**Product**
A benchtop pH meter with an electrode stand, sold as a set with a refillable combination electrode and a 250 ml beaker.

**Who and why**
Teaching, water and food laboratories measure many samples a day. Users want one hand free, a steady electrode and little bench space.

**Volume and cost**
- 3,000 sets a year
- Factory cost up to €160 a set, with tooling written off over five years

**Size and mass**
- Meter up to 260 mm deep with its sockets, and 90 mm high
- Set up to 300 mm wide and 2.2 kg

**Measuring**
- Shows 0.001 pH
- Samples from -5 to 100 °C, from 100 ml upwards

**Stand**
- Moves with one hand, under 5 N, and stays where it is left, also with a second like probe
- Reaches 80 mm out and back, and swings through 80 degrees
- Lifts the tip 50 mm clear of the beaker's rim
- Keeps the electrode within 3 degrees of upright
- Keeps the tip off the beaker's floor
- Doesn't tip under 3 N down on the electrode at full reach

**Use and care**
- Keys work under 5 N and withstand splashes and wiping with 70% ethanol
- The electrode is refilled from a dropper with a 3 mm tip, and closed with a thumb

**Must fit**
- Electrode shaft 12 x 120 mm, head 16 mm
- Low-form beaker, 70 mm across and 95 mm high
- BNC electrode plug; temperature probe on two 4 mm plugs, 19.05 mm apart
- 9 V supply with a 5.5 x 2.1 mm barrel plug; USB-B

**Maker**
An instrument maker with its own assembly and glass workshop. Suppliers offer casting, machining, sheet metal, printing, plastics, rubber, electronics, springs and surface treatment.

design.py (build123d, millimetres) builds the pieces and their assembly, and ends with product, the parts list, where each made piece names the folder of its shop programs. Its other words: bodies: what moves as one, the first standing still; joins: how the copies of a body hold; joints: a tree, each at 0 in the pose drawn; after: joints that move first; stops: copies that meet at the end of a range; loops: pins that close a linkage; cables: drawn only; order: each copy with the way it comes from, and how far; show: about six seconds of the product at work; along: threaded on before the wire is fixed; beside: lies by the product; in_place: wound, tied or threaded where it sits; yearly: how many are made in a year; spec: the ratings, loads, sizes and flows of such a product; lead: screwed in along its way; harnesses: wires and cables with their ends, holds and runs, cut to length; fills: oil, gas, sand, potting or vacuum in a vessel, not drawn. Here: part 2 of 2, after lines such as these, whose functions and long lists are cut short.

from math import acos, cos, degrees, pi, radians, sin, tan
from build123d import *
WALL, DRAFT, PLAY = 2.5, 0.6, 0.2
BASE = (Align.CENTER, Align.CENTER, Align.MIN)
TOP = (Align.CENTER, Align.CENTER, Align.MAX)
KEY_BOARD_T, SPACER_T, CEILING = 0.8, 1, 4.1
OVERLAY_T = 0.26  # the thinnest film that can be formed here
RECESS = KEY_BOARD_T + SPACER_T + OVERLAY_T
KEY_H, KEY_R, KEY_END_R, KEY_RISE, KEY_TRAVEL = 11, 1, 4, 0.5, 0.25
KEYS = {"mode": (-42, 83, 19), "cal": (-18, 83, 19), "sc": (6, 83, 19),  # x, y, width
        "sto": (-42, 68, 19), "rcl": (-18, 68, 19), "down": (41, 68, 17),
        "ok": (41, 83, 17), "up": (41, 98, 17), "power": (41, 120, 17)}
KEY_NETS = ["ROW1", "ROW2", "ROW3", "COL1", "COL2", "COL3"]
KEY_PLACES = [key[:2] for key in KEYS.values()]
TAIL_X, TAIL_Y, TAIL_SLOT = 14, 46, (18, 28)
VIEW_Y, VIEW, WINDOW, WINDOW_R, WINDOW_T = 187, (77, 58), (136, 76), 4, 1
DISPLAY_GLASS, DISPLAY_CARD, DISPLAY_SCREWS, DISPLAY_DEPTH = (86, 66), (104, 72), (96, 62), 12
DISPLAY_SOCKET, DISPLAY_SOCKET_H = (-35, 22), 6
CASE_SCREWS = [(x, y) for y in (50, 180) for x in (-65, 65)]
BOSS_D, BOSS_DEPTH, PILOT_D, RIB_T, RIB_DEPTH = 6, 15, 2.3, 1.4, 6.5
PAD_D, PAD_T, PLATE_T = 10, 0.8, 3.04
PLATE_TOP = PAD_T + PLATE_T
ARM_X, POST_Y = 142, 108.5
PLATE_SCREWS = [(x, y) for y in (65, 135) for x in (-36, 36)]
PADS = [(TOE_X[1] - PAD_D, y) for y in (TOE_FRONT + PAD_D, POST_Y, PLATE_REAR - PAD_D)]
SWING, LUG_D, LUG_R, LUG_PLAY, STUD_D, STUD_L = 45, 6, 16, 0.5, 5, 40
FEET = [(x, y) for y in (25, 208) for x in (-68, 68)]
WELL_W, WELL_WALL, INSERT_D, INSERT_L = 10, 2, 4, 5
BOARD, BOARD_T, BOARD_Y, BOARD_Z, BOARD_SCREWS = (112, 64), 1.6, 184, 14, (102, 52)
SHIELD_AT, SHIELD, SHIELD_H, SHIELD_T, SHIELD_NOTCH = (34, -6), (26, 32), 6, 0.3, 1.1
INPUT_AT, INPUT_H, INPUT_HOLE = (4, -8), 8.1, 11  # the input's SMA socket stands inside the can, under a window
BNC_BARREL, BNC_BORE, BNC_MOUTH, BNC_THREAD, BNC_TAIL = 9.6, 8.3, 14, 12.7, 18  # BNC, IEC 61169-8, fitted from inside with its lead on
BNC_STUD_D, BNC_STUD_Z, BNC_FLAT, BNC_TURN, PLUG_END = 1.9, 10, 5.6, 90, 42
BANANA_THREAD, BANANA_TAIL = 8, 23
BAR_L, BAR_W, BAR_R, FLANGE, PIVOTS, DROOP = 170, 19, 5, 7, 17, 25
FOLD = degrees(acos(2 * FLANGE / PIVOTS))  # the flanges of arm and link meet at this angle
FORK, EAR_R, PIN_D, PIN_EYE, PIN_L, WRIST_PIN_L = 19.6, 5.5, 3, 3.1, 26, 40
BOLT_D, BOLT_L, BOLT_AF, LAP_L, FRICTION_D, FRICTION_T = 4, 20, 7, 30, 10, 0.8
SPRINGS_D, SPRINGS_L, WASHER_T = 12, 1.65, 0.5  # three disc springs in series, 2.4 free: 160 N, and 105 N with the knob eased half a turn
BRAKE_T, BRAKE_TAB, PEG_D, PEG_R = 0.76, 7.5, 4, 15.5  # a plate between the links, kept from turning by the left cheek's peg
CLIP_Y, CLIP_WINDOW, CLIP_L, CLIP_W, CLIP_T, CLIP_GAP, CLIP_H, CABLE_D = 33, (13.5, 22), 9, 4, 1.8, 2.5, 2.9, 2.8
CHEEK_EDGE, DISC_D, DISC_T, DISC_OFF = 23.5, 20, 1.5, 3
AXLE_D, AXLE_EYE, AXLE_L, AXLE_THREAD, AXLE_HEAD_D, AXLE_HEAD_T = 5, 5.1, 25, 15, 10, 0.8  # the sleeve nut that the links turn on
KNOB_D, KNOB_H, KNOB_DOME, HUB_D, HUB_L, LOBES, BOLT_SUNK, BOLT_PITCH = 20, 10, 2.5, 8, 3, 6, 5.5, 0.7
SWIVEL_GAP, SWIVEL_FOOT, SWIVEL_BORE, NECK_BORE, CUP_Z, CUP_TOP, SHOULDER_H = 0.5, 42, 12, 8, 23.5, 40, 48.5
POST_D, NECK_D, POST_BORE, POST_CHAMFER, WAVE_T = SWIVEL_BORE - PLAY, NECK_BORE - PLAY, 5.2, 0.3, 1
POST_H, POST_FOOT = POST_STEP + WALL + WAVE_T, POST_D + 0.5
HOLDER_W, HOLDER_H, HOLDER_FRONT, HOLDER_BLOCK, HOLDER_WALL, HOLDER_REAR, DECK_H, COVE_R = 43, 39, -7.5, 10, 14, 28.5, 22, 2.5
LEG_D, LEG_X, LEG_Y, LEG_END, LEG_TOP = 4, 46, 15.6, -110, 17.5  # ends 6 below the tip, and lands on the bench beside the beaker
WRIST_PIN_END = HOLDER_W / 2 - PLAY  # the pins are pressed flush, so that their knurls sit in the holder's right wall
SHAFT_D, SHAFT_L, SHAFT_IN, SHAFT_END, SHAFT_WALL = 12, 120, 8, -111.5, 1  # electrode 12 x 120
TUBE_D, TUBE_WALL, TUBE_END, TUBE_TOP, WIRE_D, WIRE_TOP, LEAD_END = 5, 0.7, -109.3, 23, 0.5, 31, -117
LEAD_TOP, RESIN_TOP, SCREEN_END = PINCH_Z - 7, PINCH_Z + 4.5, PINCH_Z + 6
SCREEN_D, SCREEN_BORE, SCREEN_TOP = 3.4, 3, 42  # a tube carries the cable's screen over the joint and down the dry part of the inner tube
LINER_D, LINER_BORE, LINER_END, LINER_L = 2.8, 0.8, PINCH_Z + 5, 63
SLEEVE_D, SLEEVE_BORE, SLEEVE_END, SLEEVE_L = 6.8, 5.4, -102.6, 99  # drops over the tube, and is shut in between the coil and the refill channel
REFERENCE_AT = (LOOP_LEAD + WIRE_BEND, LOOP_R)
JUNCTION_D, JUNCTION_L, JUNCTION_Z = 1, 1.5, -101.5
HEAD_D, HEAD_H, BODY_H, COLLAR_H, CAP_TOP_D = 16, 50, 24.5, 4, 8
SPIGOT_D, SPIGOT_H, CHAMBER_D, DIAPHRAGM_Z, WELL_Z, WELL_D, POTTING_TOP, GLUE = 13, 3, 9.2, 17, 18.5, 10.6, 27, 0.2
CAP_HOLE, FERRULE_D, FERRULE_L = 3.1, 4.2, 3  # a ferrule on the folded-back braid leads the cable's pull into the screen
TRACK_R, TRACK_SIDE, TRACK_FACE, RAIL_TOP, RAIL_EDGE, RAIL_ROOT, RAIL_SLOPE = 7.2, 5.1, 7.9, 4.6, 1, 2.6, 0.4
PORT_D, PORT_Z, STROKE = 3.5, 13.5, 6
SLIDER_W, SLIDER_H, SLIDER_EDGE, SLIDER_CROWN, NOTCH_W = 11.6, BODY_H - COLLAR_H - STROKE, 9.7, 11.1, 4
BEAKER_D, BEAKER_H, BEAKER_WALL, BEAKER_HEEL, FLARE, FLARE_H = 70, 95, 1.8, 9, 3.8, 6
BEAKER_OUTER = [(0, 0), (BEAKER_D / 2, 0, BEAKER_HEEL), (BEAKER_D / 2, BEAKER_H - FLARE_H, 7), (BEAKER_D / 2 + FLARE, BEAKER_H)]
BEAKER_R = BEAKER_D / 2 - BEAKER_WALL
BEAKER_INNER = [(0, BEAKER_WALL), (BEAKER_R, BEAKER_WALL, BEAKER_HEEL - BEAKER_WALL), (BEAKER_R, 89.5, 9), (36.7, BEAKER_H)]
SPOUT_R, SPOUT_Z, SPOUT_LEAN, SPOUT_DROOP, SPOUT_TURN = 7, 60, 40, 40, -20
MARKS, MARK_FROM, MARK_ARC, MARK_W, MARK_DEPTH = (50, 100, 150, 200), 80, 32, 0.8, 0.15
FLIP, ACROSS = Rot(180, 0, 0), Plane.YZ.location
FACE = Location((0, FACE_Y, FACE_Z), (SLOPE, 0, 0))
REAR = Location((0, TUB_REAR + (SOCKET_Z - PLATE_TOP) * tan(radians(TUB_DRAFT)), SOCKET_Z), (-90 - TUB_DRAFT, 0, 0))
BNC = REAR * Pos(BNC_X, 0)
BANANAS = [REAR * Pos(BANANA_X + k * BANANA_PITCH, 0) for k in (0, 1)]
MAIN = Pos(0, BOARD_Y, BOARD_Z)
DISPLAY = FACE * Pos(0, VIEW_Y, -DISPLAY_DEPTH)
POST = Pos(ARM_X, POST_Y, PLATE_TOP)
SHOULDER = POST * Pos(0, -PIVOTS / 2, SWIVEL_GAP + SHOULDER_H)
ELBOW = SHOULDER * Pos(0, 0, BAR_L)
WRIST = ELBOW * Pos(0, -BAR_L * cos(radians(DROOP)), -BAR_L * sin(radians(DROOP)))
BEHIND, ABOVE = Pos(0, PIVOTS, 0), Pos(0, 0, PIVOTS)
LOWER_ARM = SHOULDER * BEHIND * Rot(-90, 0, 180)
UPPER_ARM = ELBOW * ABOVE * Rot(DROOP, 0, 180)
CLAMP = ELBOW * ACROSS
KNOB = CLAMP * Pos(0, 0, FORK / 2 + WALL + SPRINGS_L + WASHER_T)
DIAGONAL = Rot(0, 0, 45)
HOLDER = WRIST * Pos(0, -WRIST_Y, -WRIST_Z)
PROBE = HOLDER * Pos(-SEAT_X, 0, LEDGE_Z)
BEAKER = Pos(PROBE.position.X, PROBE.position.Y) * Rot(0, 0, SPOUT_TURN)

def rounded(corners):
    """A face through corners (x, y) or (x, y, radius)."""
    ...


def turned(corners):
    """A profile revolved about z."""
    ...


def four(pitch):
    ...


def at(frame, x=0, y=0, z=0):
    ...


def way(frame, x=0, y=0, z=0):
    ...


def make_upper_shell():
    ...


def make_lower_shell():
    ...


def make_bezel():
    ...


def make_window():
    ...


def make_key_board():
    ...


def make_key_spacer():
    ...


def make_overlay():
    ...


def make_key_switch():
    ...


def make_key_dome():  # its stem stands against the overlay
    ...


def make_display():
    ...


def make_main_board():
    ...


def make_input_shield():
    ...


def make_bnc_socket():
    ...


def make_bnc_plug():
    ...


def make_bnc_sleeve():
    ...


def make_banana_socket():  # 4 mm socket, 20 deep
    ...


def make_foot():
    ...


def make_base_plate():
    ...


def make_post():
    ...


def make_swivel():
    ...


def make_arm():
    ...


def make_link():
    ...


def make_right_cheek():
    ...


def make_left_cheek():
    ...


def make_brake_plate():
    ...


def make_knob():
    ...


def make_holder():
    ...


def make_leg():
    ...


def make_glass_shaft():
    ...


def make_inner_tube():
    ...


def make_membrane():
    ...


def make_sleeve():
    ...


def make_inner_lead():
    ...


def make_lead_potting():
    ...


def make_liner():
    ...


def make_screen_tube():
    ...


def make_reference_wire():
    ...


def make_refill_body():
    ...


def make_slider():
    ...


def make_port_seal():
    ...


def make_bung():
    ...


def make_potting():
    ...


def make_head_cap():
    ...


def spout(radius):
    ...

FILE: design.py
def make_beaker():
    heel = (1 - pi / 4) * (BEAKER_HEEL - BEAKER_WALL) ** 2 * 2 * pi * BEAKER_R
    levels = [BEAKER_WALL + (1000 * ml + heel) / (pi * BEAKER_R ** 2) for ml in MARKS]
    with BuildPart() as beaker:
        add(turned([*BEAKER_OUTER, (0, BEAKER_H)]))
        add(spout(SPOUT_R))
        add(turned([*BEAKER_INNER, (0, BEAKER_H)]), mode=Mode.SUBTRACT)
        add(spout(SPOUT_R - BEAKER_WALL), mode=Mode.SUBTRACT)
        with BuildSketch(Plane.XZ):  # the rim, falling toward the spout's tip
            rim = BEAKER_D / 2 + FLARE
            add(rounded([(0, BEAKER_H), (rim, BEAKER_H), (2 * rim, BEAKER_H - rim * tan(radians(SPOUT_DROOP))), (2 * rim, 2 * BEAKER_H), (0, 2 * BEAKER_H)]))
        extrude(amount=2 * SPOUT_R, both=True, mode=Mode.SUBTRACT)
        with BuildSketch(Plane.XZ.rotated((0, 0, MARK_FROM))):  # the scale is fired on, and drawn as shallow grooves
            with Locations(*[(BEAKER_D / 2, z) for z in levels]):
                Rectangle(2 * MARK_DEPTH, MARK_W)
        revolve(axis=Axis.Z, revolution_arc=MARK_ARC, mode=Mode.SUBTRACT)
        with Locations(Rot(0, 0, MARK_FROM) * Pos(BEAKER_D / 2, 0, levels[0] - MARK_W / 2)):
            Box(2 * MARK_DEPTH + 0.05, MARK_W, levels[-1] - levels[0] + MARK_W, align=BASE, mode=Mode.SUBTRACT)
    return beaker.part


# Standard parts

def make_rod(d, length):
    with BuildPart() as rod:
        Cylinder(d / 2, length, align=BASE)
    return rod.part


def make_ring(bore, d, height):
    with BuildPart() as ring:
        Cylinder(d / 2, height, align=BASE)
        Hole(bore / 2)
    return ring.part


def make_pin(length):
    with BuildPart() as pin:
        Cylinder(PIN_D / 2, length, align=BASE)
        fillet(pin.edges().filter_by(GeomType.CIRCLE), 0.7)
    return pin.part


def make_nut(d, flats, height):
    with BuildPart() as nut:
        with BuildSketch():
            RegularPolygon(flats / 2, 6, major_radius=False)
            Circle(d / 2, mode=Mode.SUBTRACT)
        extrude(amount=height)
    return nut.part


def make_clamp_bolt():
    with BuildPart() as bolt:
        with BuildSketch():
            RegularPolygon(BOLT_AF / 2, 6, major_radius=False)
        extrude(amount=2.8)
        Cylinder(BOLT_D / 2, BOLT_L, align=TOP)
    return bolt.part


def make_sleeve_nut():
    floor = AXLE_L - AXLE_THREAD
    return turned([(0, -AXLE_HEAD_T), (AXLE_HEAD_D / 2, -AXLE_HEAD_T, 0.5), (AXLE_HEAD_D / 2, 0), (AXLE_D / 2, 0), (AXLE_D / 2, AXLE_L, 0.3),
                   (BOLT_D / 2, AXLE_L), (BOLT_D / 2, floor), (0, floor)])


def make_tapping_screw(length):
    return turned([(0, -length), (0.3, -length), (1.45, 2.3 - length), (1.45, 0), (2.75, 0), (2.75, 2.4, 1.2), (0, 2.4)])


def make_plate_screw():
    return turned([(0, -8), (1.5, -8), (1.5, -1.86), (3.36, 0), (0, 0)])


if __name__ == "__main__":
    arm, link, pin, wrist_pin = make_arm(), make_link(), make_pin(PIN_L), make_pin(WRIST_PIN_L)
    board_screw = make_tapping_screw(9.5)
    assembly = Compound(children=[
        Location() * make_lower_shell(),  # Lower shell-1
        *[Pos(*place) * make_foot() for place in FEET],  # Foot
        *[Pos(*place, PLATE_TOP) * FLIP * turned([(1.5, -INSERT_L), (INSERT_D / 2, -INSERT_L), (INSERT_D / 2, 0), (1.5, 0)]) for place in PLATE_SCREWS],  # Insert
        MAIN * make_main_board(),  # Main board-1
        MAIN * Pos(*SHIELD_AT, BOARD_T) * make_input_shield(),  # Input shield-1
        *[MAIN * Pos(*place, BOARD_T) * board_screw for place in four(BOARD_SCREWS)],  # Board screw
        BNC * make_bnc_socket(),  # BNC socket-1
        BNC * make_nut(BNC_THREAD, 16, 2.4),  # BNC nut-1
        *[place * make_banana_socket() for place in BANANAS],  # Temperature socket
        *[place * Pos(0, 0, -WALL) * FLIP * make_nut(BANANA_THREAD, 13, 4) for place in BANANAS],  # Socket nut
        FACE * make_upper_shell(),  # Upper shell-1
        *[FACE * Pos(*place, -BOSS_DEPTH - WALL) * FLIP * make_tapping_screw(13) for place in CASE_SCREWS],  # Case screw
        FACE * make_bezel(),  # Bezel-1
        FACE * Pos(0, VIEW_Y, -WINDOW_T) * make_window(),  # Window-1
        DISPLAY * make_display(),  # Display-1
        *[DISPLAY * Pos(*place, -BOARD_T) * FLIP * board_screw for place in four(DISPLAY_SCREWS)],  # Board screw
        FACE * Pos(0, 0, -RECESS) * make_key_board(),  # Key board-1
        *[FACE * Pos(*place, KEY_BOARD_T - RECESS) * make_key_switch() for place in KEY_PLACES],  # Key switch
        *[FACE * Pos(*place, KEY_BOARD_T - RECESS) * make_key_dome() for place in KEY_PLACES],  # Key dome
        FACE * Pos(0, 0, KEY_BOARD_T - RECESS) * make_key_spacer(),  # Key spacer-1
        FACE * Pos(0, 0, -OVERLAY_T) * make_overlay(),  # Overlay-1
        Pos(0, 0, PAD_T) * make_base_plate(),  # Base plate-1
        *[Pos(*place, PAD_T) * turned([(0, -PAD_T), (PAD_D / 2 - 0.8, -PAD_T), (PAD_D / 2, 0), (0, 0)]) for place in PADS],  # Pad
        *[Pos(*place, PAD_T + 0.04) * FLIP * make_plate_screw() for place in PLATE_SCREWS],  # Plate screw
        POST * Pos(0, 0, -PLATE_T) * make_rod(STUD_D, STUD_L),  # Stud-1
        POST * make_post(),  # Post-1
        POST * Pos(0, 0, SWIVEL_GAP) * make_swivel(),  # Swivel-1
        POST * Pos(0, 0, POST_H - WAVE_T) * make_ring(8.4, 16, WAVE_T),  # Post wave washer-1
        POST * Pos(0, 0, POST_H) * make_ring(5.3, 15, 1.2),  # Post washer-1
        POST * Pos(0, 0, POST_H + 1.2) * make_nut(STUD_D, 8, 6.2),  # Post nut-1
        LOWER_ARM * arm,  # Arm-1
        UPPER_ARM * arm,  # Arm-2
        ELBOW * Rot(90, 0, 180) * link,  # Link-1
        ELBOW * Rot(180 + DROOP, 0, 0) * link,  # Link-2
        *[place * ACROSS * Pos(0, 0, -PIN_L / 2) * pin for place in (SHOULDER, SHOULDER * BEHIND, ELBOW * BEHIND, ELBOW * ABOVE)],  # Pin
        CLAMP * Pos(0, 0, -FORK / 2 - WALL) * make_left_cheek(),  # Left cheek-1
        CLAMP * Pos(0, 0, FORK / 2) * make_right_cheek(),  # Right cheek-1
        *[CLAMP * Pos(0, 0, z) * make_ring(5.3, FRICTION_D, FRICTION_T) for z in (-FORK / 2, FORK / 2 - FRICTION_T)],  # Friction washer
        CLAMP * Pos(0, 0, -BRAKE_T / 2) * DIAGONAL * make_brake_plate(),  # Brake plate-1
        CLAMP * Pos(0, 0, FORK / 2 + WALL) * make_ring(4.2, SPRINGS_D, SPRINGS_L),  # Disc spring washers-1
        KNOB * Pos(0, 0, -WASHER_T) * make_ring(4.3, HUB_D, WASHER_T),  # Washer-1
        CLAMP * Pos(0, 0, -FORK / 2 - WALL - DISC_T) * make_sleeve_nut(),  # Sleeve nut-1
        KNOB * make_knob(),  # Knob-1
        KNOB * Pos(0, 0, BOLT_SUNK) * make_clamp_bolt(),  # Clamp bolt-1
        HOLDER * make_holder(),  # Holder-1
        HOLDER * Pos(LEG_X, LEG_Y) * make_leg(),  # Leg-1
        *[place * ACROSS * Pos(0, 0, WRIST_PIN_END - WRIST_PIN_L) * wrist_pin for place in (WRIST, WRIST * ABOVE)],  # Wrist pin
        PROBE * make_glass_shaft(),  # Glass shaft-1
        PROBE * make_inner_tube(),  # Inner tube-1
        PROBE * make_membrane(),  # Membrane-1
        PROBE * Pos(-SHAFT_D / 2, 0, JUNCTION_Z) * ACROSS * make_rod(JUNCTION_D, JUNCTION_L),  # Junction-1
        PROBE * Pos(0, 0, LEAD_END) * make_inner_lead(),  # Inner lead-1
        PROBE * Pos(0, 0, LEAD_TOP) * make_rod(WIRE_D, WIRE_TOP - LEAD_TOP),  # Lead-through-1
        PROBE * make_lead_potting(),  # Lead potting-1
        PROBE * Pos(0, 0, LINER_END) * make_liner(),  # Liner-1
        PROBE * Pos(0, 0, SCREEN_END) * make_screen_tube(),  # Screen tube-1
        PROBE * make_reference_wire(),  # Reference wire-1
        PROBE * Pos(0, 0, SLEEVE_END) * make_sleeve(),  # Sleeve-1
        PROBE * make_refill_body(),  # Refill body-1
        PROBE * Pos(0, 0, WELL_Z) * make_bung(),  # Bung-1
        PROBE * make_potting(),  # Potting-1
        PROBE * make_slider(),  # Slider-1
        PROBE * Pos(0, 0, PORT_Z + STROKE) * Rot(90, 0, 0) * make_port_seal(),  # Port seal-1
        PROBE * make_head_cap(),  # Head cap-1
        PROBE * Pos(0, 0, SCREEN_TOP) * make_ring(CABLE_D, FERRULE_D, FERRULE_L),  # Cable ferrule-1
        BNC * make_bnc_plug(),  # BNC plug-1
        BNC * make_bnc_sleeve(),  # BNC sleeve-1
        BEAKER * make_beaker(),  # Beaker-1
    ])


def copies(name, count, first=1):
    return [f"{name}-{k}" for k in range(first, first + count)]


def made(name, material, finish, **more):
    return {name: {"folder": name.lower().replace(" ", "_"), "material": material, "finish": finish, **more}}


def thread(male, d, pitch, start, end):
    return [{"male": male, "d": d, "pitch": pitch, "from": [0, 0, start], "to": [0, 0, end]}]


def put(names, side, travel=40, **more):
    return {"put": [names] if isinstance(names, str) else names, "from": side, "travel": travel, **more}


def solder(on, spot, out, **more):
    return {"on": on, "by": "solder", "at": spot, "out": out, **more}


def joint(name, kind, on, moves, frame, axis, **more):
    return {"name": name, "type": kind, "on": on, "moves": moves, "at": at(frame), "axis": axis, **more}


def brake(k):
    return ["Disc spring washers-1", [f"Friction washer-{k}", f"Link-{k}"], ["Brake plate-1", f"Link-{k}"]]


def act(name, moved, grip, spot, by, curve, hold="Lower shell-1", source="worked"):
    return {"act": name, "joint": moved, "from": curve[0][0], "to": curve[-1][0], "grip": grip, "at": spot, "hold": hold, "by": by, "curve": curve, "source": source}


UP, DOWN, RIGHT, LEFT, FRONT = [0, 0, 1], [0, 0, -1], [1, 0, 0], [-1, 0, 0], [0, -1, 0]
OVER, UNDER, OUTSIDE, INSIDE = way(FACE, z=1), way(FACE, z=-1), way(REAR, z=1), way(REAR, z=-1)
BLACK, PALE, GLASS = "#16191b plastic", "#dcdfda plastic", "soda-lime glass"
LIFT_LOW, LIFT_HIGH, LIFT_CLEAR = DROOP - FOLD, DROOP + FOLD, 45
HOOK = (CLIP_WINDOW[0] - CLIP_GAP) / 2, CLIP_Y, BAR_R + CLIP_H - CABLE_D / 2
SLACK = [(0, 3, 14), (-1, 19, 23), (-2, 37, 10), (-3, 43, -58), (-3, 66, -84), (-3, 90, -60), (-3, 97, -20)]  # the cable hangs behind the head
TAIL_LOOP = [(132, 10), (94, 9), (85, 15), (94, 21), (117, 24), (125, 31), (117, 37), (72, 26)]  # lets the top lie beside the case
HANDLE = at(HOLDER, 0, HOLDER_WALL + WALL, HOLDER_H - COVE_R)
KEY_SWITCH, BNC_PLUG = "steel dome tact switch with stem 5.2 x 5.2 x 1.5, 2.6 N", "BNC cable plug with boot, 10 N, 100 N mm"
COAX = [["PH", "1", "1", "white"], ["REF", "2", "2", "black"]]
STAINLESS = {"finish": "stainless steel", "material": "stainless steel"}

product = {
    "name": "Benchtop pH meter with electrode arm",
    "yearly": 3000,
    "pieces": {
        **made("Upper shell", "ABS", "#e2e5ea plastic"),
        **made("Lower shell", "ABS", "#66767a plastic"),
        **made("Bezel", "ABS", "#0d0f0f plastic"),
        **made("Window", "PC", "clear"),
        **made("Overlay", "PET", "#eceeea plastic"),
        **made("Key spacer", "PET", "white plastic"),
        **made("Key board", "FR4", "green plastic"),
        **made("Main board", "FR4", "green plastic"),
        **made("Input shield", "steel DC01", "tin"),
        **made("Base plate", "mild steel S235", "black paint"),
        **made("Post", "stainless steel 303", "stainless steel"),
        **made("Swivel", "PA6-GF30", BLACK),
        **made("Arm", "PA6-GF30", BLACK),
        **made("Link", "PA6-GF30", BLACK),
        **made("Left cheek", "PA6-GF30", BLACK),
        **made("Right cheek", "PA6-GF30", BLACK),
        **made("Brake plate", "stainless steel 304", "stainless steel"),
        **made("Knob", "bakelite", BLACK),
        **made("Holder", "PP", BLACK),
        **made("Leg", "stainless steel 303", "stainless steel"),
        **made("Glass shaft", GLASS, "clear"),
        **made("Inner tube", GLASS, "clear"),
        **made("Inner lead", "fine silver", "silver"),  # both wires are chloridised before fitting
        **made("Reference wire", "fine silver", "silver"),
        **made("Sleeve", "silicone", "#1238e0 rubber"),
        **made("Liner", "PTFE", "white plastic"),
        **made("Screen tube", "brass C260", "brass"),
        **made("Refill body", "ABS", PALE),
        **made("Bung", "silicone", "#7d8a8c rubber"),
        **made("Potting", "cast epoxy", "#c9bd8a plastic"),
        **made("Lead potting", "cast epoxy", "#c9bd8a plastic"),
        **made("Slider", "acetal (POM)", "#1238e0 plastic"),
        **made("Port seal", "silicone", "#7d8a8c rubber"),
        **made("Head cap", "ABS", PALE),
        **made("Beaker", "borosilicate glass 3.3", "clear"),
        "Display": {"bought": "segment LCD module with I2C driver, 77 x 58 view, 3.3 V 0.01 W", "finish": "#b3cc98 plastic", "material": "glass", "grams": 70},
        "Key switch": {"bought": KEY_SWITCH, "finish": "black plastic", "grams": 0.04},
        "Key dome": {"bought": KEY_SWITCH, "finish": "stainless steel", "grams": 0.01},
        "BNC socket": {"bought": "BNC bulkhead crimp socket for RG178, PTFE insulated", "finish": "nickel", "material": "brass", "grams": 14, "threads": thread(True, BNC_THREAD, 0.907, 4, -WALL)},
        "BNC nut": {"bought": "panel nut 1/2-28", "finish": "nickel", "material": "brass", "grams": 2, "threads": thread(False, BNC_THREAD, 0.907, 0, 2.4)},
        "BNC plug": {"bought": BNC_PLUG, "finish": "black plastic", "material": "brass", "grams": 6},
        "BNC sleeve": {"bought": BNC_PLUG, "finish": "nickel", "material": "brass", "grams": 6},
        "Temperature socket": {"bought": "4 mm panel socket M8x0.75", "finish": "black plastic", "material": "brass", "grams": 4, "threads": thread(True, BANANA_THREAD, 0.75, 0, -10)},
        "Membrane": {"bought": "pH electrode bulb, conical, lithium glass membrane", "finish": "#5b86d6 glass", "material": "lithium silicate glass", "grams": 0.2},
        "Junction": {"bought": "platinum wire junction 1 x 1.5", "finish": "stainless steel", "material": "platinum"},
        "Lead-through": {"bought": "platinum-clad glass sealing wire 0.5 x 78", "finish": "stainless steel", "material": "platinum-clad nickel-iron", "grams": 0.15},
        "Cable ferrule": {"bought": "crimp ferrule for 2.8 cable, 4.2 x 3", "finish": "tin", "material": "copper"},
        "Foot": {"bought": "self-adhesive domed rubber foot 9.5 x 4.5", "finish": "black rubber", "material": "rubber", "grams": 0.3},
        "Pad": {"bought": "FOOT 10x0.8"},
        "Socket nut": {"bought": "ISO4035 M8x0.75"},
        "Insert": {"bought": "INSERT M3x5"},
        "Board screw": {"bought": "TAPPING 2.9x9.5"},
        "Case screw": {"bought": "TAPPING 2.9x13"},
        "Plate screw": {"bought": "ISO10642 M3x8"},
        "Stud": {"bought": "STUD M5x40"},
        "Post wave washer": {"bought": "wave washer 8.4 x 16 x 0.35, free 1.8, 50 N as fitted", **STAINLESS},
        "Post washer": {"bought": "large washer ISO 7093 M5", **STAINLESS},
        "Post nut": {"bought": "ISO7040 M5"},
        "Pin": {"bought": "hinge pin 3 x 26, knurled at one end", **STAINLESS},
        "Wrist pin": {"bought": "hinge pin 3 x 40, knurled at one end", **STAINLESS},
        "Friction washer": {"bought": "vulcanised fibre washer 5.3 x 10 x 0.8", "finish": "black plastic", "material": "vulcanised fibre", "grams": 0.06},
        "Washer": {"bought": "small washer ISO 7092 M4", "finish": "blackened steel", "material": "stainless steel"},
        "Disc spring washers": {"bought": "three disc spring washers 12 x 4.2 x 0.4 in series, free 2.4, 160 N as fitted", "finish": "blackened steel", "material": "spring steel"},
        "Sleeve nut": {"bought": "sleeve nut M4, 5 x 25, knurled under its flat head", "finish": "nickel", "material": "brass", "threads": thread(False, BOLT_D, BOLT_PITCH, AXLE_L, AXLE_L - AXLE_THREAD)},
        "Clamp bolt": {"bought": "ISO4017 M4x20"},
    },
    "bodies": {
        "meter": ["Lower shell-1"],
        "swivel": ["Swivel-1", "Pin-1", "Pin-2"],
        "lower arm": ["Arm-1"], "lower link": ["Link-1"], "upper arm": ["Arm-2"], "upper link": ["Link-2"],
        "elbow": ["Left cheek-1", "Right cheek-1", "Pin-3", "Pin-4", "Sleeve nut-1", "Brake plate-1", "Disc spring washers-1", "Washer-1", *copies("Friction washer", 2)],
        "knob": ["Knob-1", "Clamp bolt-1"],
        "holder": ["Holder-1", "Leg-1", *copies("Wrist pin", 2)],
        "electrode": ["Refill body-1", "Glass shaft-1", "Inner tube-1", "Membrane-1", "Junction-1", "Inner lead-1", "Reference wire-1", "Sleeve-1",
                      "Lead-through-1", "Lead potting-1", "Liner-1", "Screen tube-1", "Bung-1", "Potting-1", "Head cap-1", "Cable ferrule-1"],
        "slider": ["Slider-1", "Port seal-1"],
        "plug": ["BNC plug-1"], "bayonet": ["BNC sleeve-1"],
        **{f"{name} key": [dome] for name, dome in zip(KEYS, copies("Key dome", len(KEYS)))},
    },
    "joins": [
        *[[foot, "Lower shell-1", "glue"] for foot in copies("Foot", 4)],
        *[[insert, "Lower shell-1", "press"] for insert in copies("Insert", 4)],  # knurled and heat-set
        *[[pad, "Base plate-1", "glue"] for pad in copies("Pad", len(PADS))],
        *[[switch, "Key board-1", "solder"] for switch in copies("Key switch", len(KEYS))],
        ["Input shield-1", "Main board-1", "solder"],
        ["Key board-1", "Upper shell-1", "glue"], ["Key spacer-1", "Key board-1", "glue"], ["Overlay-1", "Key spacer-1", "glue"],  # adhesive films, not drawn
        ["Bezel-1", "Upper shell-1", "glue"], ["Window-1", "Bezel-1", "glue"],
        ["Stud-1", "Base plate-1", "press"],  # its head is clinched into the plate
        *[[pin, "Swivel-1", "press"] for pin in copies("Pin", 2)],
        *[[pin, cheek, "press"] for pin in copies("Pin", 2, 3) for cheek in ("Left cheek-1", "Right cheek-1")],
        *[[pin, "Holder-1", "press"] for pin in copies("Wrist pin", 2)],
        ["Leg-1", "Holder-1", "press"],  # knurled at its top, drawn plain
        ["Sleeve nut-1", "Left cheek-1", "press"],  # its knurl and those of the pins are drawn plain
        ["Knob-1", "Clamp bolt-1", "overmould"],
        # Fused in the flame and then annealed as one
        ["Inner tube-1", "Glass shaft-1", "weld"], ["Membrane-1", "Glass shaft-1", "weld"], ["Junction-1", "Glass shaft-1", "weld"],
        ["Lead-through-1", "Inner lead-1", "weld"], ["Liner-1", "Inner tube-1", "rests"],
        *[["Lead potting-1", other, "glue"] for other in ("Inner tube-1", "Lead-through-1")],
        ["Bung-1", "Refill body-1", "press"], ["Refill body-1", "Glass shaft-1", "glue"], ["Head cap-1", "Refill body-1", "glue"],
        *[["Potting-1", other, "glue"] for other in ("Refill body-1", "Inner tube-1", "Screen tube-1", "Reference wire-1")],
        ["Port seal-1", "Slider-1", "snap"],
        ["Cable ferrule-1", "Screen tube-1", "solder"],
    ],
    "joints": [
        # Swing and reach wait until the electrode is out of the beaker
        joint("swing", "hinge", "meter", "swivel", POST, UP, range=[-SWING, SWING], after={"lift": LIFT_CLEAR}, holds_by=["Post wave washer-1", "Swivel-1"]),
        joint("shoulder", "hinge", "swivel", "lower arm", SHOULDER * BEHIND, RIGHT),
        joint("rear pivot", "hinge", "lower arm", "elbow", ELBOW * BEHIND, LEFT),
        joint("reach", "hinge", "elbow", "lower link", ELBOW, RIGHT, range=[-FOLD, FOLD], after={"lift": LIFT_CLEAR}, holds_by=["Friction washer-1", "Link-1"]),
        joint("lift", "hinge", "elbow", "upper link", ELBOW, LEFT, range=[LIFT_LOW, LIFT_HIGH], holds_by=["Friction washer-2", "Link-2"]),
        joint("top pivot", "hinge", "elbow", "upper arm", ELBOW * ABOVE, LEFT),
        joint("wrist", "hinge", "upper link", "holder", WRIST, RIGHT),
        joint("knob", "screw", "elbow", "knob", ELBOW, RIGHT, pitch=BOLT_PITCH, range=[0, 5940], comes_out=True),
        joint("seat", "slide", "holder", "electrode", PROBE, UP, range=[0, SHAFT_L], comes_out=True, holds_by=["Holder-1", "Refill body-1"]),
        joint("port", "slide", "electrode", "slider", PROBE * Pos(0, -TRACK_FACE, PORT_Z), DOWN, range=[0, STROKE], holds_by=["Port seal-1", "Refill body-1"]),
        joint("plug", "slide", "meter", "plug", BNC, OUTSIDE, range=[0, 10], comes_out=True, after={"bayonet": BNC_TURN}),
        joint("bayonet", "hinge", "plug", "bayonet", BNC, OUTSIDE, range=[0, BNC_TURN]),
        *[joint(f"{name} key", "slide", "meter", f"{name} key", FACE * Pos(x, y), UNDER, range=[0, KEY_TRAVEL]) for name, (x, y, _) in KEYS.items()],
    ],
    "loops": [{"between": ["lower link", "swivel"], "at": at(SHOULDER), "axis": RIGHT},
              {"between": ["upper arm", "holder"], "at": at(WRIST * ABOVE), "axis": RIGHT}],
    "stops": [
        *[{"joint": "swing", "at": end, "between": ["Swivel-1", "Base plate-1"]} for end in (-SWING, SWING)],
        *[{"joint": "reach", "at": end, "between": ["Arm-1", "Link-1"]} for end in (-FOLD, FOLD)],
        *[{"joint": "lift", "at": end, "between": ["Arm-2", "Link-2"]} for end in (LIFT_LOW, LIFT_HIGH)],
        {"joint": "knob", "at": 0, "between": ["Knob-1", "Washer-1"]},
        {"joint": "seat", "at": 0, "between": ["Refill body-1", "Holder-1"]},
        {"joint": "port", "at": 0, "between": ["Slider-1", "Head cap-1"]},
        {"joint": "port", "at": STROKE, "between": ["Slider-1", "Refill body-1"]},
        {"joint": "plug", "at": 0, "between": ["BNC plug-1", "BNC socket-1"]},
        *[{"joint": "bayonet", "at": end, "between": ["BNC sleeve-1", "BNC socket-1"]} for end in (0, BNC_TURN)],
    ],
    "order": [
        {"put": ["Lower shell-1"]},
        put(copies("Insert", 4) + copies("Foot", 4), DOWN),
        {"group": "main board", "steps": [{"put": ["Main board-1"]}, put("Input shield-1", UP)]},
        {"put": ["@main board"], "path": [[0, -6, 0], [0, 0, 90]]},
        put(copies("Board screw", 4), UP, 90),
        put("BNC socket-1", INSIDE), put(["BNC nut-1", *copies("Temperature socket", 2)], OUTSIDE), put(copies("Socket nut", 2), INSIDE),
        {"group": "top", "steps": [
            {"put": ["Key board-1"]}, put(copies("Key switch", len(KEYS)) + copies("Key dome", len(KEYS)), OVER),
            put("Key spacer-1", OVER), put("Overlay-1", OVER), put("Upper shell-1", UNDER), put("Bezel-1", OVER), put("Window-1", OVER),
            put("Display-1", UNDER), put(copies("Board screw", 4, 5), UNDER)]},
        put("@top", OVER),
        put(copies("Case screw", 4), UNDER, 70),
        {"group": "base", "steps": [{"put": ["Base plate-1"]}, put(["Stud-1", *copies("Pad", len(PADS))], DOWN, 50)]},
        put("@base", DOWN), put(copies("Plate screw", 4), DOWN),
        *[put(name, UP, 60) for name in ("Post-1", "Swivel-1", "Post wave washer-1", "Post washer-1", "Post nut-1")],
        {"group": "arm", "steps": [  # stacked on the axle, lying on the left cheek
            {"put": ["Left cheek-1"]}, put(["Sleeve nut-1", *copies("Pin", 2, 3)], LEFT),
            *[put(name, RIGHT) for name in ("Friction washer-1", "Link-1", "Brake plate-1", "Link-2", "Friction washer-2", "Arm-1", "Arm-2",
                                            "Right cheek-1", "Disc spring washers-1", "Washer-1")],
            {"group": "knob", "steps": [{"put": ["Clamp bolt-1"]}, put("Knob-1", RIGHT)]},
            put("@knob", RIGHT),
            {"group": "holder", "steps": [{"put": ["Holder-1"]}, put("Leg-1", DOWN)]},
            put("@holder", FRONT), put(copies("Wrist pin", 2), RIGHT, 50)]},
        put("@arm", UP), put(copies("Pin", 2), RIGHT),
        {"group": "electrode", "steps": [
            {"put": ["Glass shaft-1"]}, put("Inner tube-1", UP, 130), put("Junction-1", LEFT), put("Membrane-1", DOWN),
            {"group": "lead", "steps": [{"put": ["Lead-through-1"]}, put("Inner lead-1", DOWN)]},
            put("@lead", UP, 150),  # the buffer goes in by needle first
            {"put": ["Lead potting-1"], "in_place": "poured"},  # dosed by needle down the tube; it wicks into the dried pinch and cures cold
            put("Reference wire-1", UP, 150), put("Sleeve-1", UP, 150), put("Refill body-1", UP), put("Bung-1", UP), put("Liner-1", UP, 80),
            # Cap, ferrule and screen tube wait on the cable while its core is soldered, and then slide down it in turn
            put("Screen tube-1", UP, 80), put("Cable ferrule-1", UP),
            {"put": ["Potting-1"], "in_place": "poured"},
            {"group": "slider", "steps": [{"put": ["Slider-1"]}, put("Port seal-1", FRONT, 10)]},
            put("@slider", UP), put("Head cap-1", UP)]},
        put("Beaker-1", FRONT, 80), put("@electrode", UP, 140),
        put(["BNC plug-1", "BNC sleeve-1"], OUTSIDE, turn={"at": at(BNC), "axis": OUTSIDE, "angle": BNC_TURN}),
    ],
    "harnesses": [
        {"name": "Input lead", "after": "BNC nut-1",  # crimped into the socket, so it is screened from end to end
         "ends": {"board": {"on": "Main board-1", "by": "SMA", "at": at(MAIN * Pos(*SHIELD_AT), *INPUT_AT, BOARD_T + INPUT_H), "out": UP, "exit": [0, 1, 0]},  # an angled plug on J3
                  "socket": {"on": "BNC socket-1", "by": "lead", "at": at(BNC, z=-BNC_TAIL), "out": INSIDE}},
         "runs": [["board", 32, "socket"]],
         "cables": [{"kind": "RG178 PTFE coax", "d": 1.8, "from": "board", "to": "socket", "cores": COAX}]},
        {"name": "Temperature lead", "after": "Socket nut-1",
         "ends": {"board": {"board": "Main board-1", "ref": "J4"},
                  **{f"socket{k}": solder(f"Temperature socket-{k}", at(place, z=-BANANA_TAIL), INSIDE) for k, place in enumerate(BANANAS, 1)}},
         "runs": [["board", 50, "socket1"], ["board", 50, "socket2"]],
         "wires": [["TEMP", "board.1", "socket1.1", "AWG26 yellow"], ["AGND", "board.2", "socket2.1", "AWG26 black"]]},
        {"name": "Display lead", "after": "Socket nut-1",
         "ends": {"board": {"board": "Main board-1", "ref": "J5"},
                  "display": {"on": "Display-1", "by": "JST PH 4", "at": at(DISPLAY, *DISPLAY_SOCKET, -BOARD_T - DISPLAY_SOCKET_H), "out": UNDER, "row": RIGHT}},
         "runs": [["board", 180, [-24, 135, 34], [-42, 112, 24], [-48, 150, 28], [-38, 195, 32], "display"]],
         "wires": [[net, f"board.{k}", f"display.{k}", f"AWG28 {colour}", 0.003]
                   for k, (net, colour) in enumerate((("+3V3", "red"), ("GND", "black"), ("SDA", "blue"), ("SCL", "yellow")), 1)]},
        {"name": "Keypad tail", "after": "Socket nut-1",
         "ends": {"board": {"board": "Main board-1", "ref": "J6"}, "keys": {"board": "Key board-1", "ref": "J1"}},
         "runs": [["board", 200, *[[TAIL_X, y, z] for y, z in TAIL_LOOP], "keys"]],
         "cables": [{"kind": "FFC 6-way 1.0 pitch", "from": "board", "to": "keys",
                     "cores": [[net, str(k), str(k), "white"] for k, net in enumerate(KEY_NETS, 1)]}]},

        {"name": "Electrode cable",
         "ends": {"lead": solder("Lead-through-1", at(PROBE, z=WIRE_TOP), UP, after="Liner-1"),
                  # The braid is folded back under the ferrule and soldered with it to the screen tube; drawn as a pigtail
                  "braid": solder("Screen tube-1", at(PROBE, SCREEN_BORE / 2 - 0.4, 0, SCREEN_TOP - 7), UP, after="Screen tube-1"),
                  "jacket": {"by": "strip", "at": at(PROBE, z=SCREEN_TOP - 2), "along": UP, "body": "electrode"},
                  "plug": {"on": "BNC socket-1", "drawn": "BNC plug-1", "by": "BNC", "at": at(BNC, z=PLUG_END), "out": OUTSIDE}},
         "holds": {"ferrule": {"by": "Cable ferrule-1", "at": at(PROBE, z=SCREEN_TOP + FERRULE_L - 0.5), "along": UP},
                   "upper hook": {"by": "Arm-2", "at": at(UPPER_ARM, *HOOK), "along": way(UPPER_ARM, y=-1)},
                   "lower hook": {"by": "Arm-1", "at": at(LOWER_ARM, *HOOK), "along": DOWN}},
         "runs": [["lead", 8, "jacket"], ["braid", 4.2, "jacket"],
                  ["jacket", 4.5, "ferrule", 328, *[at(PROBE, x, y, HEAD_H + z) for x, y, z in SLACK],
                   at(UPPER_ARM, BAR_W / 2 + 3, 75, 4), at(UPPER_ARM, HOOK[0] + 2, 55, 8),
                   "upper hook", 215, at(ELBOW, -HOOK[0], 20, 24), at(ELBOW, -HOOK[0], 38, -10),
                   "lower hook", 300, [ARM_X - 8, 165, 35], [120, 255, 30], [75, 300, 35], "plug"]],
         "wires": [["PH", "jacket.1", "lead.1", "AWG28 PTFE white"], ["REF", "jacket.2", "braid.1", "AWG28 PTFE black"]],
         "cables": [{"kind": "low-noise coax", "d": CABLE_D, "from": "jacket", "to": "plug", "cores": COAX}]},
        {"name": "Reference link", "after": "Cable ferrule-1",
         "ends": {"wire": solder("Reference wire-1", at(PROBE, *REFERENCE_AT, WIRE_TOP), UP),
                  "screen": solder("Screen tube-1", at(PROBE * DIAGONAL, SCREEN_D / 2 + 0.4, 0, SCREEN_TOP - 1), DOWN)},
         "runs": [["wire", 8.5, "screen"]], "wires": [["REF", "wire.1", "screen.1", "AWG28 PTFE black"]]},
    ],
    "beside": ["Beaker-1"],
    "fills": [{"in": "Beaker-1", "of": "water", "litres": 0.22}, {"in": "Glass shaft-1", "of": "KCl in water", "litres": 0.0044},
              {"in": "Inner tube-1", "of": "buffer in water", "litres": 0.0008}],
    "spec": {
        "size": [287, None, 246], "grams": 1845, "volts": 9, "watts": 0.4,
        "mates": [["Glass shaft-1", "electrode 12"], ["Temperature socket-1", "4 mm socket"]],
        "wetted": ["Beaker-1", "Glass shaft-1", "Membrane-1", "Junction-1"], "meets": ["water", "ethanol"], "range_c": [-5, 100],  # of the sample, not of the meter
        "acts": [
            act("seat the electrode", "seat", "Head cap-1", at(PROBE, z=BODY_H + 8), [["Holder-1", "Refill body-1"]],
                [[SHAFT_L, -0.3], [5, -0.3], [4, 12], [3, 10], [0, 14]], "Holder-1"),
            act("plug in the electrode", "plug", "BNC plug-1", at(BNC, z=23), ["BNC plug-1"], [[10, 0], [7, 2], [4, 8], [0, 10]], source="usual values"),
            act("lock the bayonet", "bayonet", "BNC sleeve-1", at(BNC, z=17), ["BNC sleeve-1"], [[BNC_TURN, 20], [15, 100], [0, 40]], source="usual values"),
            act("open the refill port", "port", "Slider-1", at(PROBE, 0, -SLIDER_CROWN, PORT_Z + 2), [["Port seal-1", "Refill body-1"]],
                [[STROKE, 4], [STROKE - 1, 3], [0, 2.5]], "Refill body-1"),
            act("raise the electrode", "lift", "Holder-1", HANDLE, brake(2), [[0, 3.15], [5, 2.95], [LIFT_CLEAR, 2.95]]),
            act("swing the arm aside", "swing", "Holder-1", HANDLE, ["Post wave washer-1", ["Post-1", "Swivel-1"]], [[0, 0.8], [5, 0.6], [SWING, 0.6]]),
            act("reach out", "reach", "Link-1", at(ELBOW, z=-LAP_L - 12), brake(1), [[0, 2.9], [5, 2.6], [30, 1.7]]),
            act("lower the electrode", "lift", "Holder-1", HANDLE, brake(2), [[LIFT_CLEAR, 1.45], [40, 1.15], [0, 1.25]]),
            act("tighten the clamp screw", "knob", "Knob-1", at(KNOB, z=KNOB_H - 4), ["Disc spring washers-1", ["Knob-1", "Washer-1"]], [[180, 130], [90, 170], [0, 200]]),
            # The finger presses the dome through the overlay
            act("key press", "ok key", "Key dome-7", at(FACE, *KEYS["ok"][:2]), [["Key dome-7", "Key switch-7"]], [[0, 0], [0.15, 3.2], [0.22, 2.3], [KEY_TRAVEL, 3.8]], source="switch rating and film"),
        ],
    },
    "show": [
        {"move": {"lift": LIFT_CLEAR}, "seconds": 1.2}, {"move": {"swing": 35, "reach": 20}, "seconds": 1.2},
        {"move": {"port": STROKE}, "seconds": 0.5}, {"move": {"port": 0}, "seconds": 0.5},
        {"move": {"swing": 0, "reach": 0}, "seconds": 1.2}, {"move": {"lift": 0}, "seconds": 1.2},
        {"move": {"ok key": KEY_TRAVEL}, "seconds": 0.2}, {"move": {"ok key": 0}, "seconds": 0.2},
    ],
}
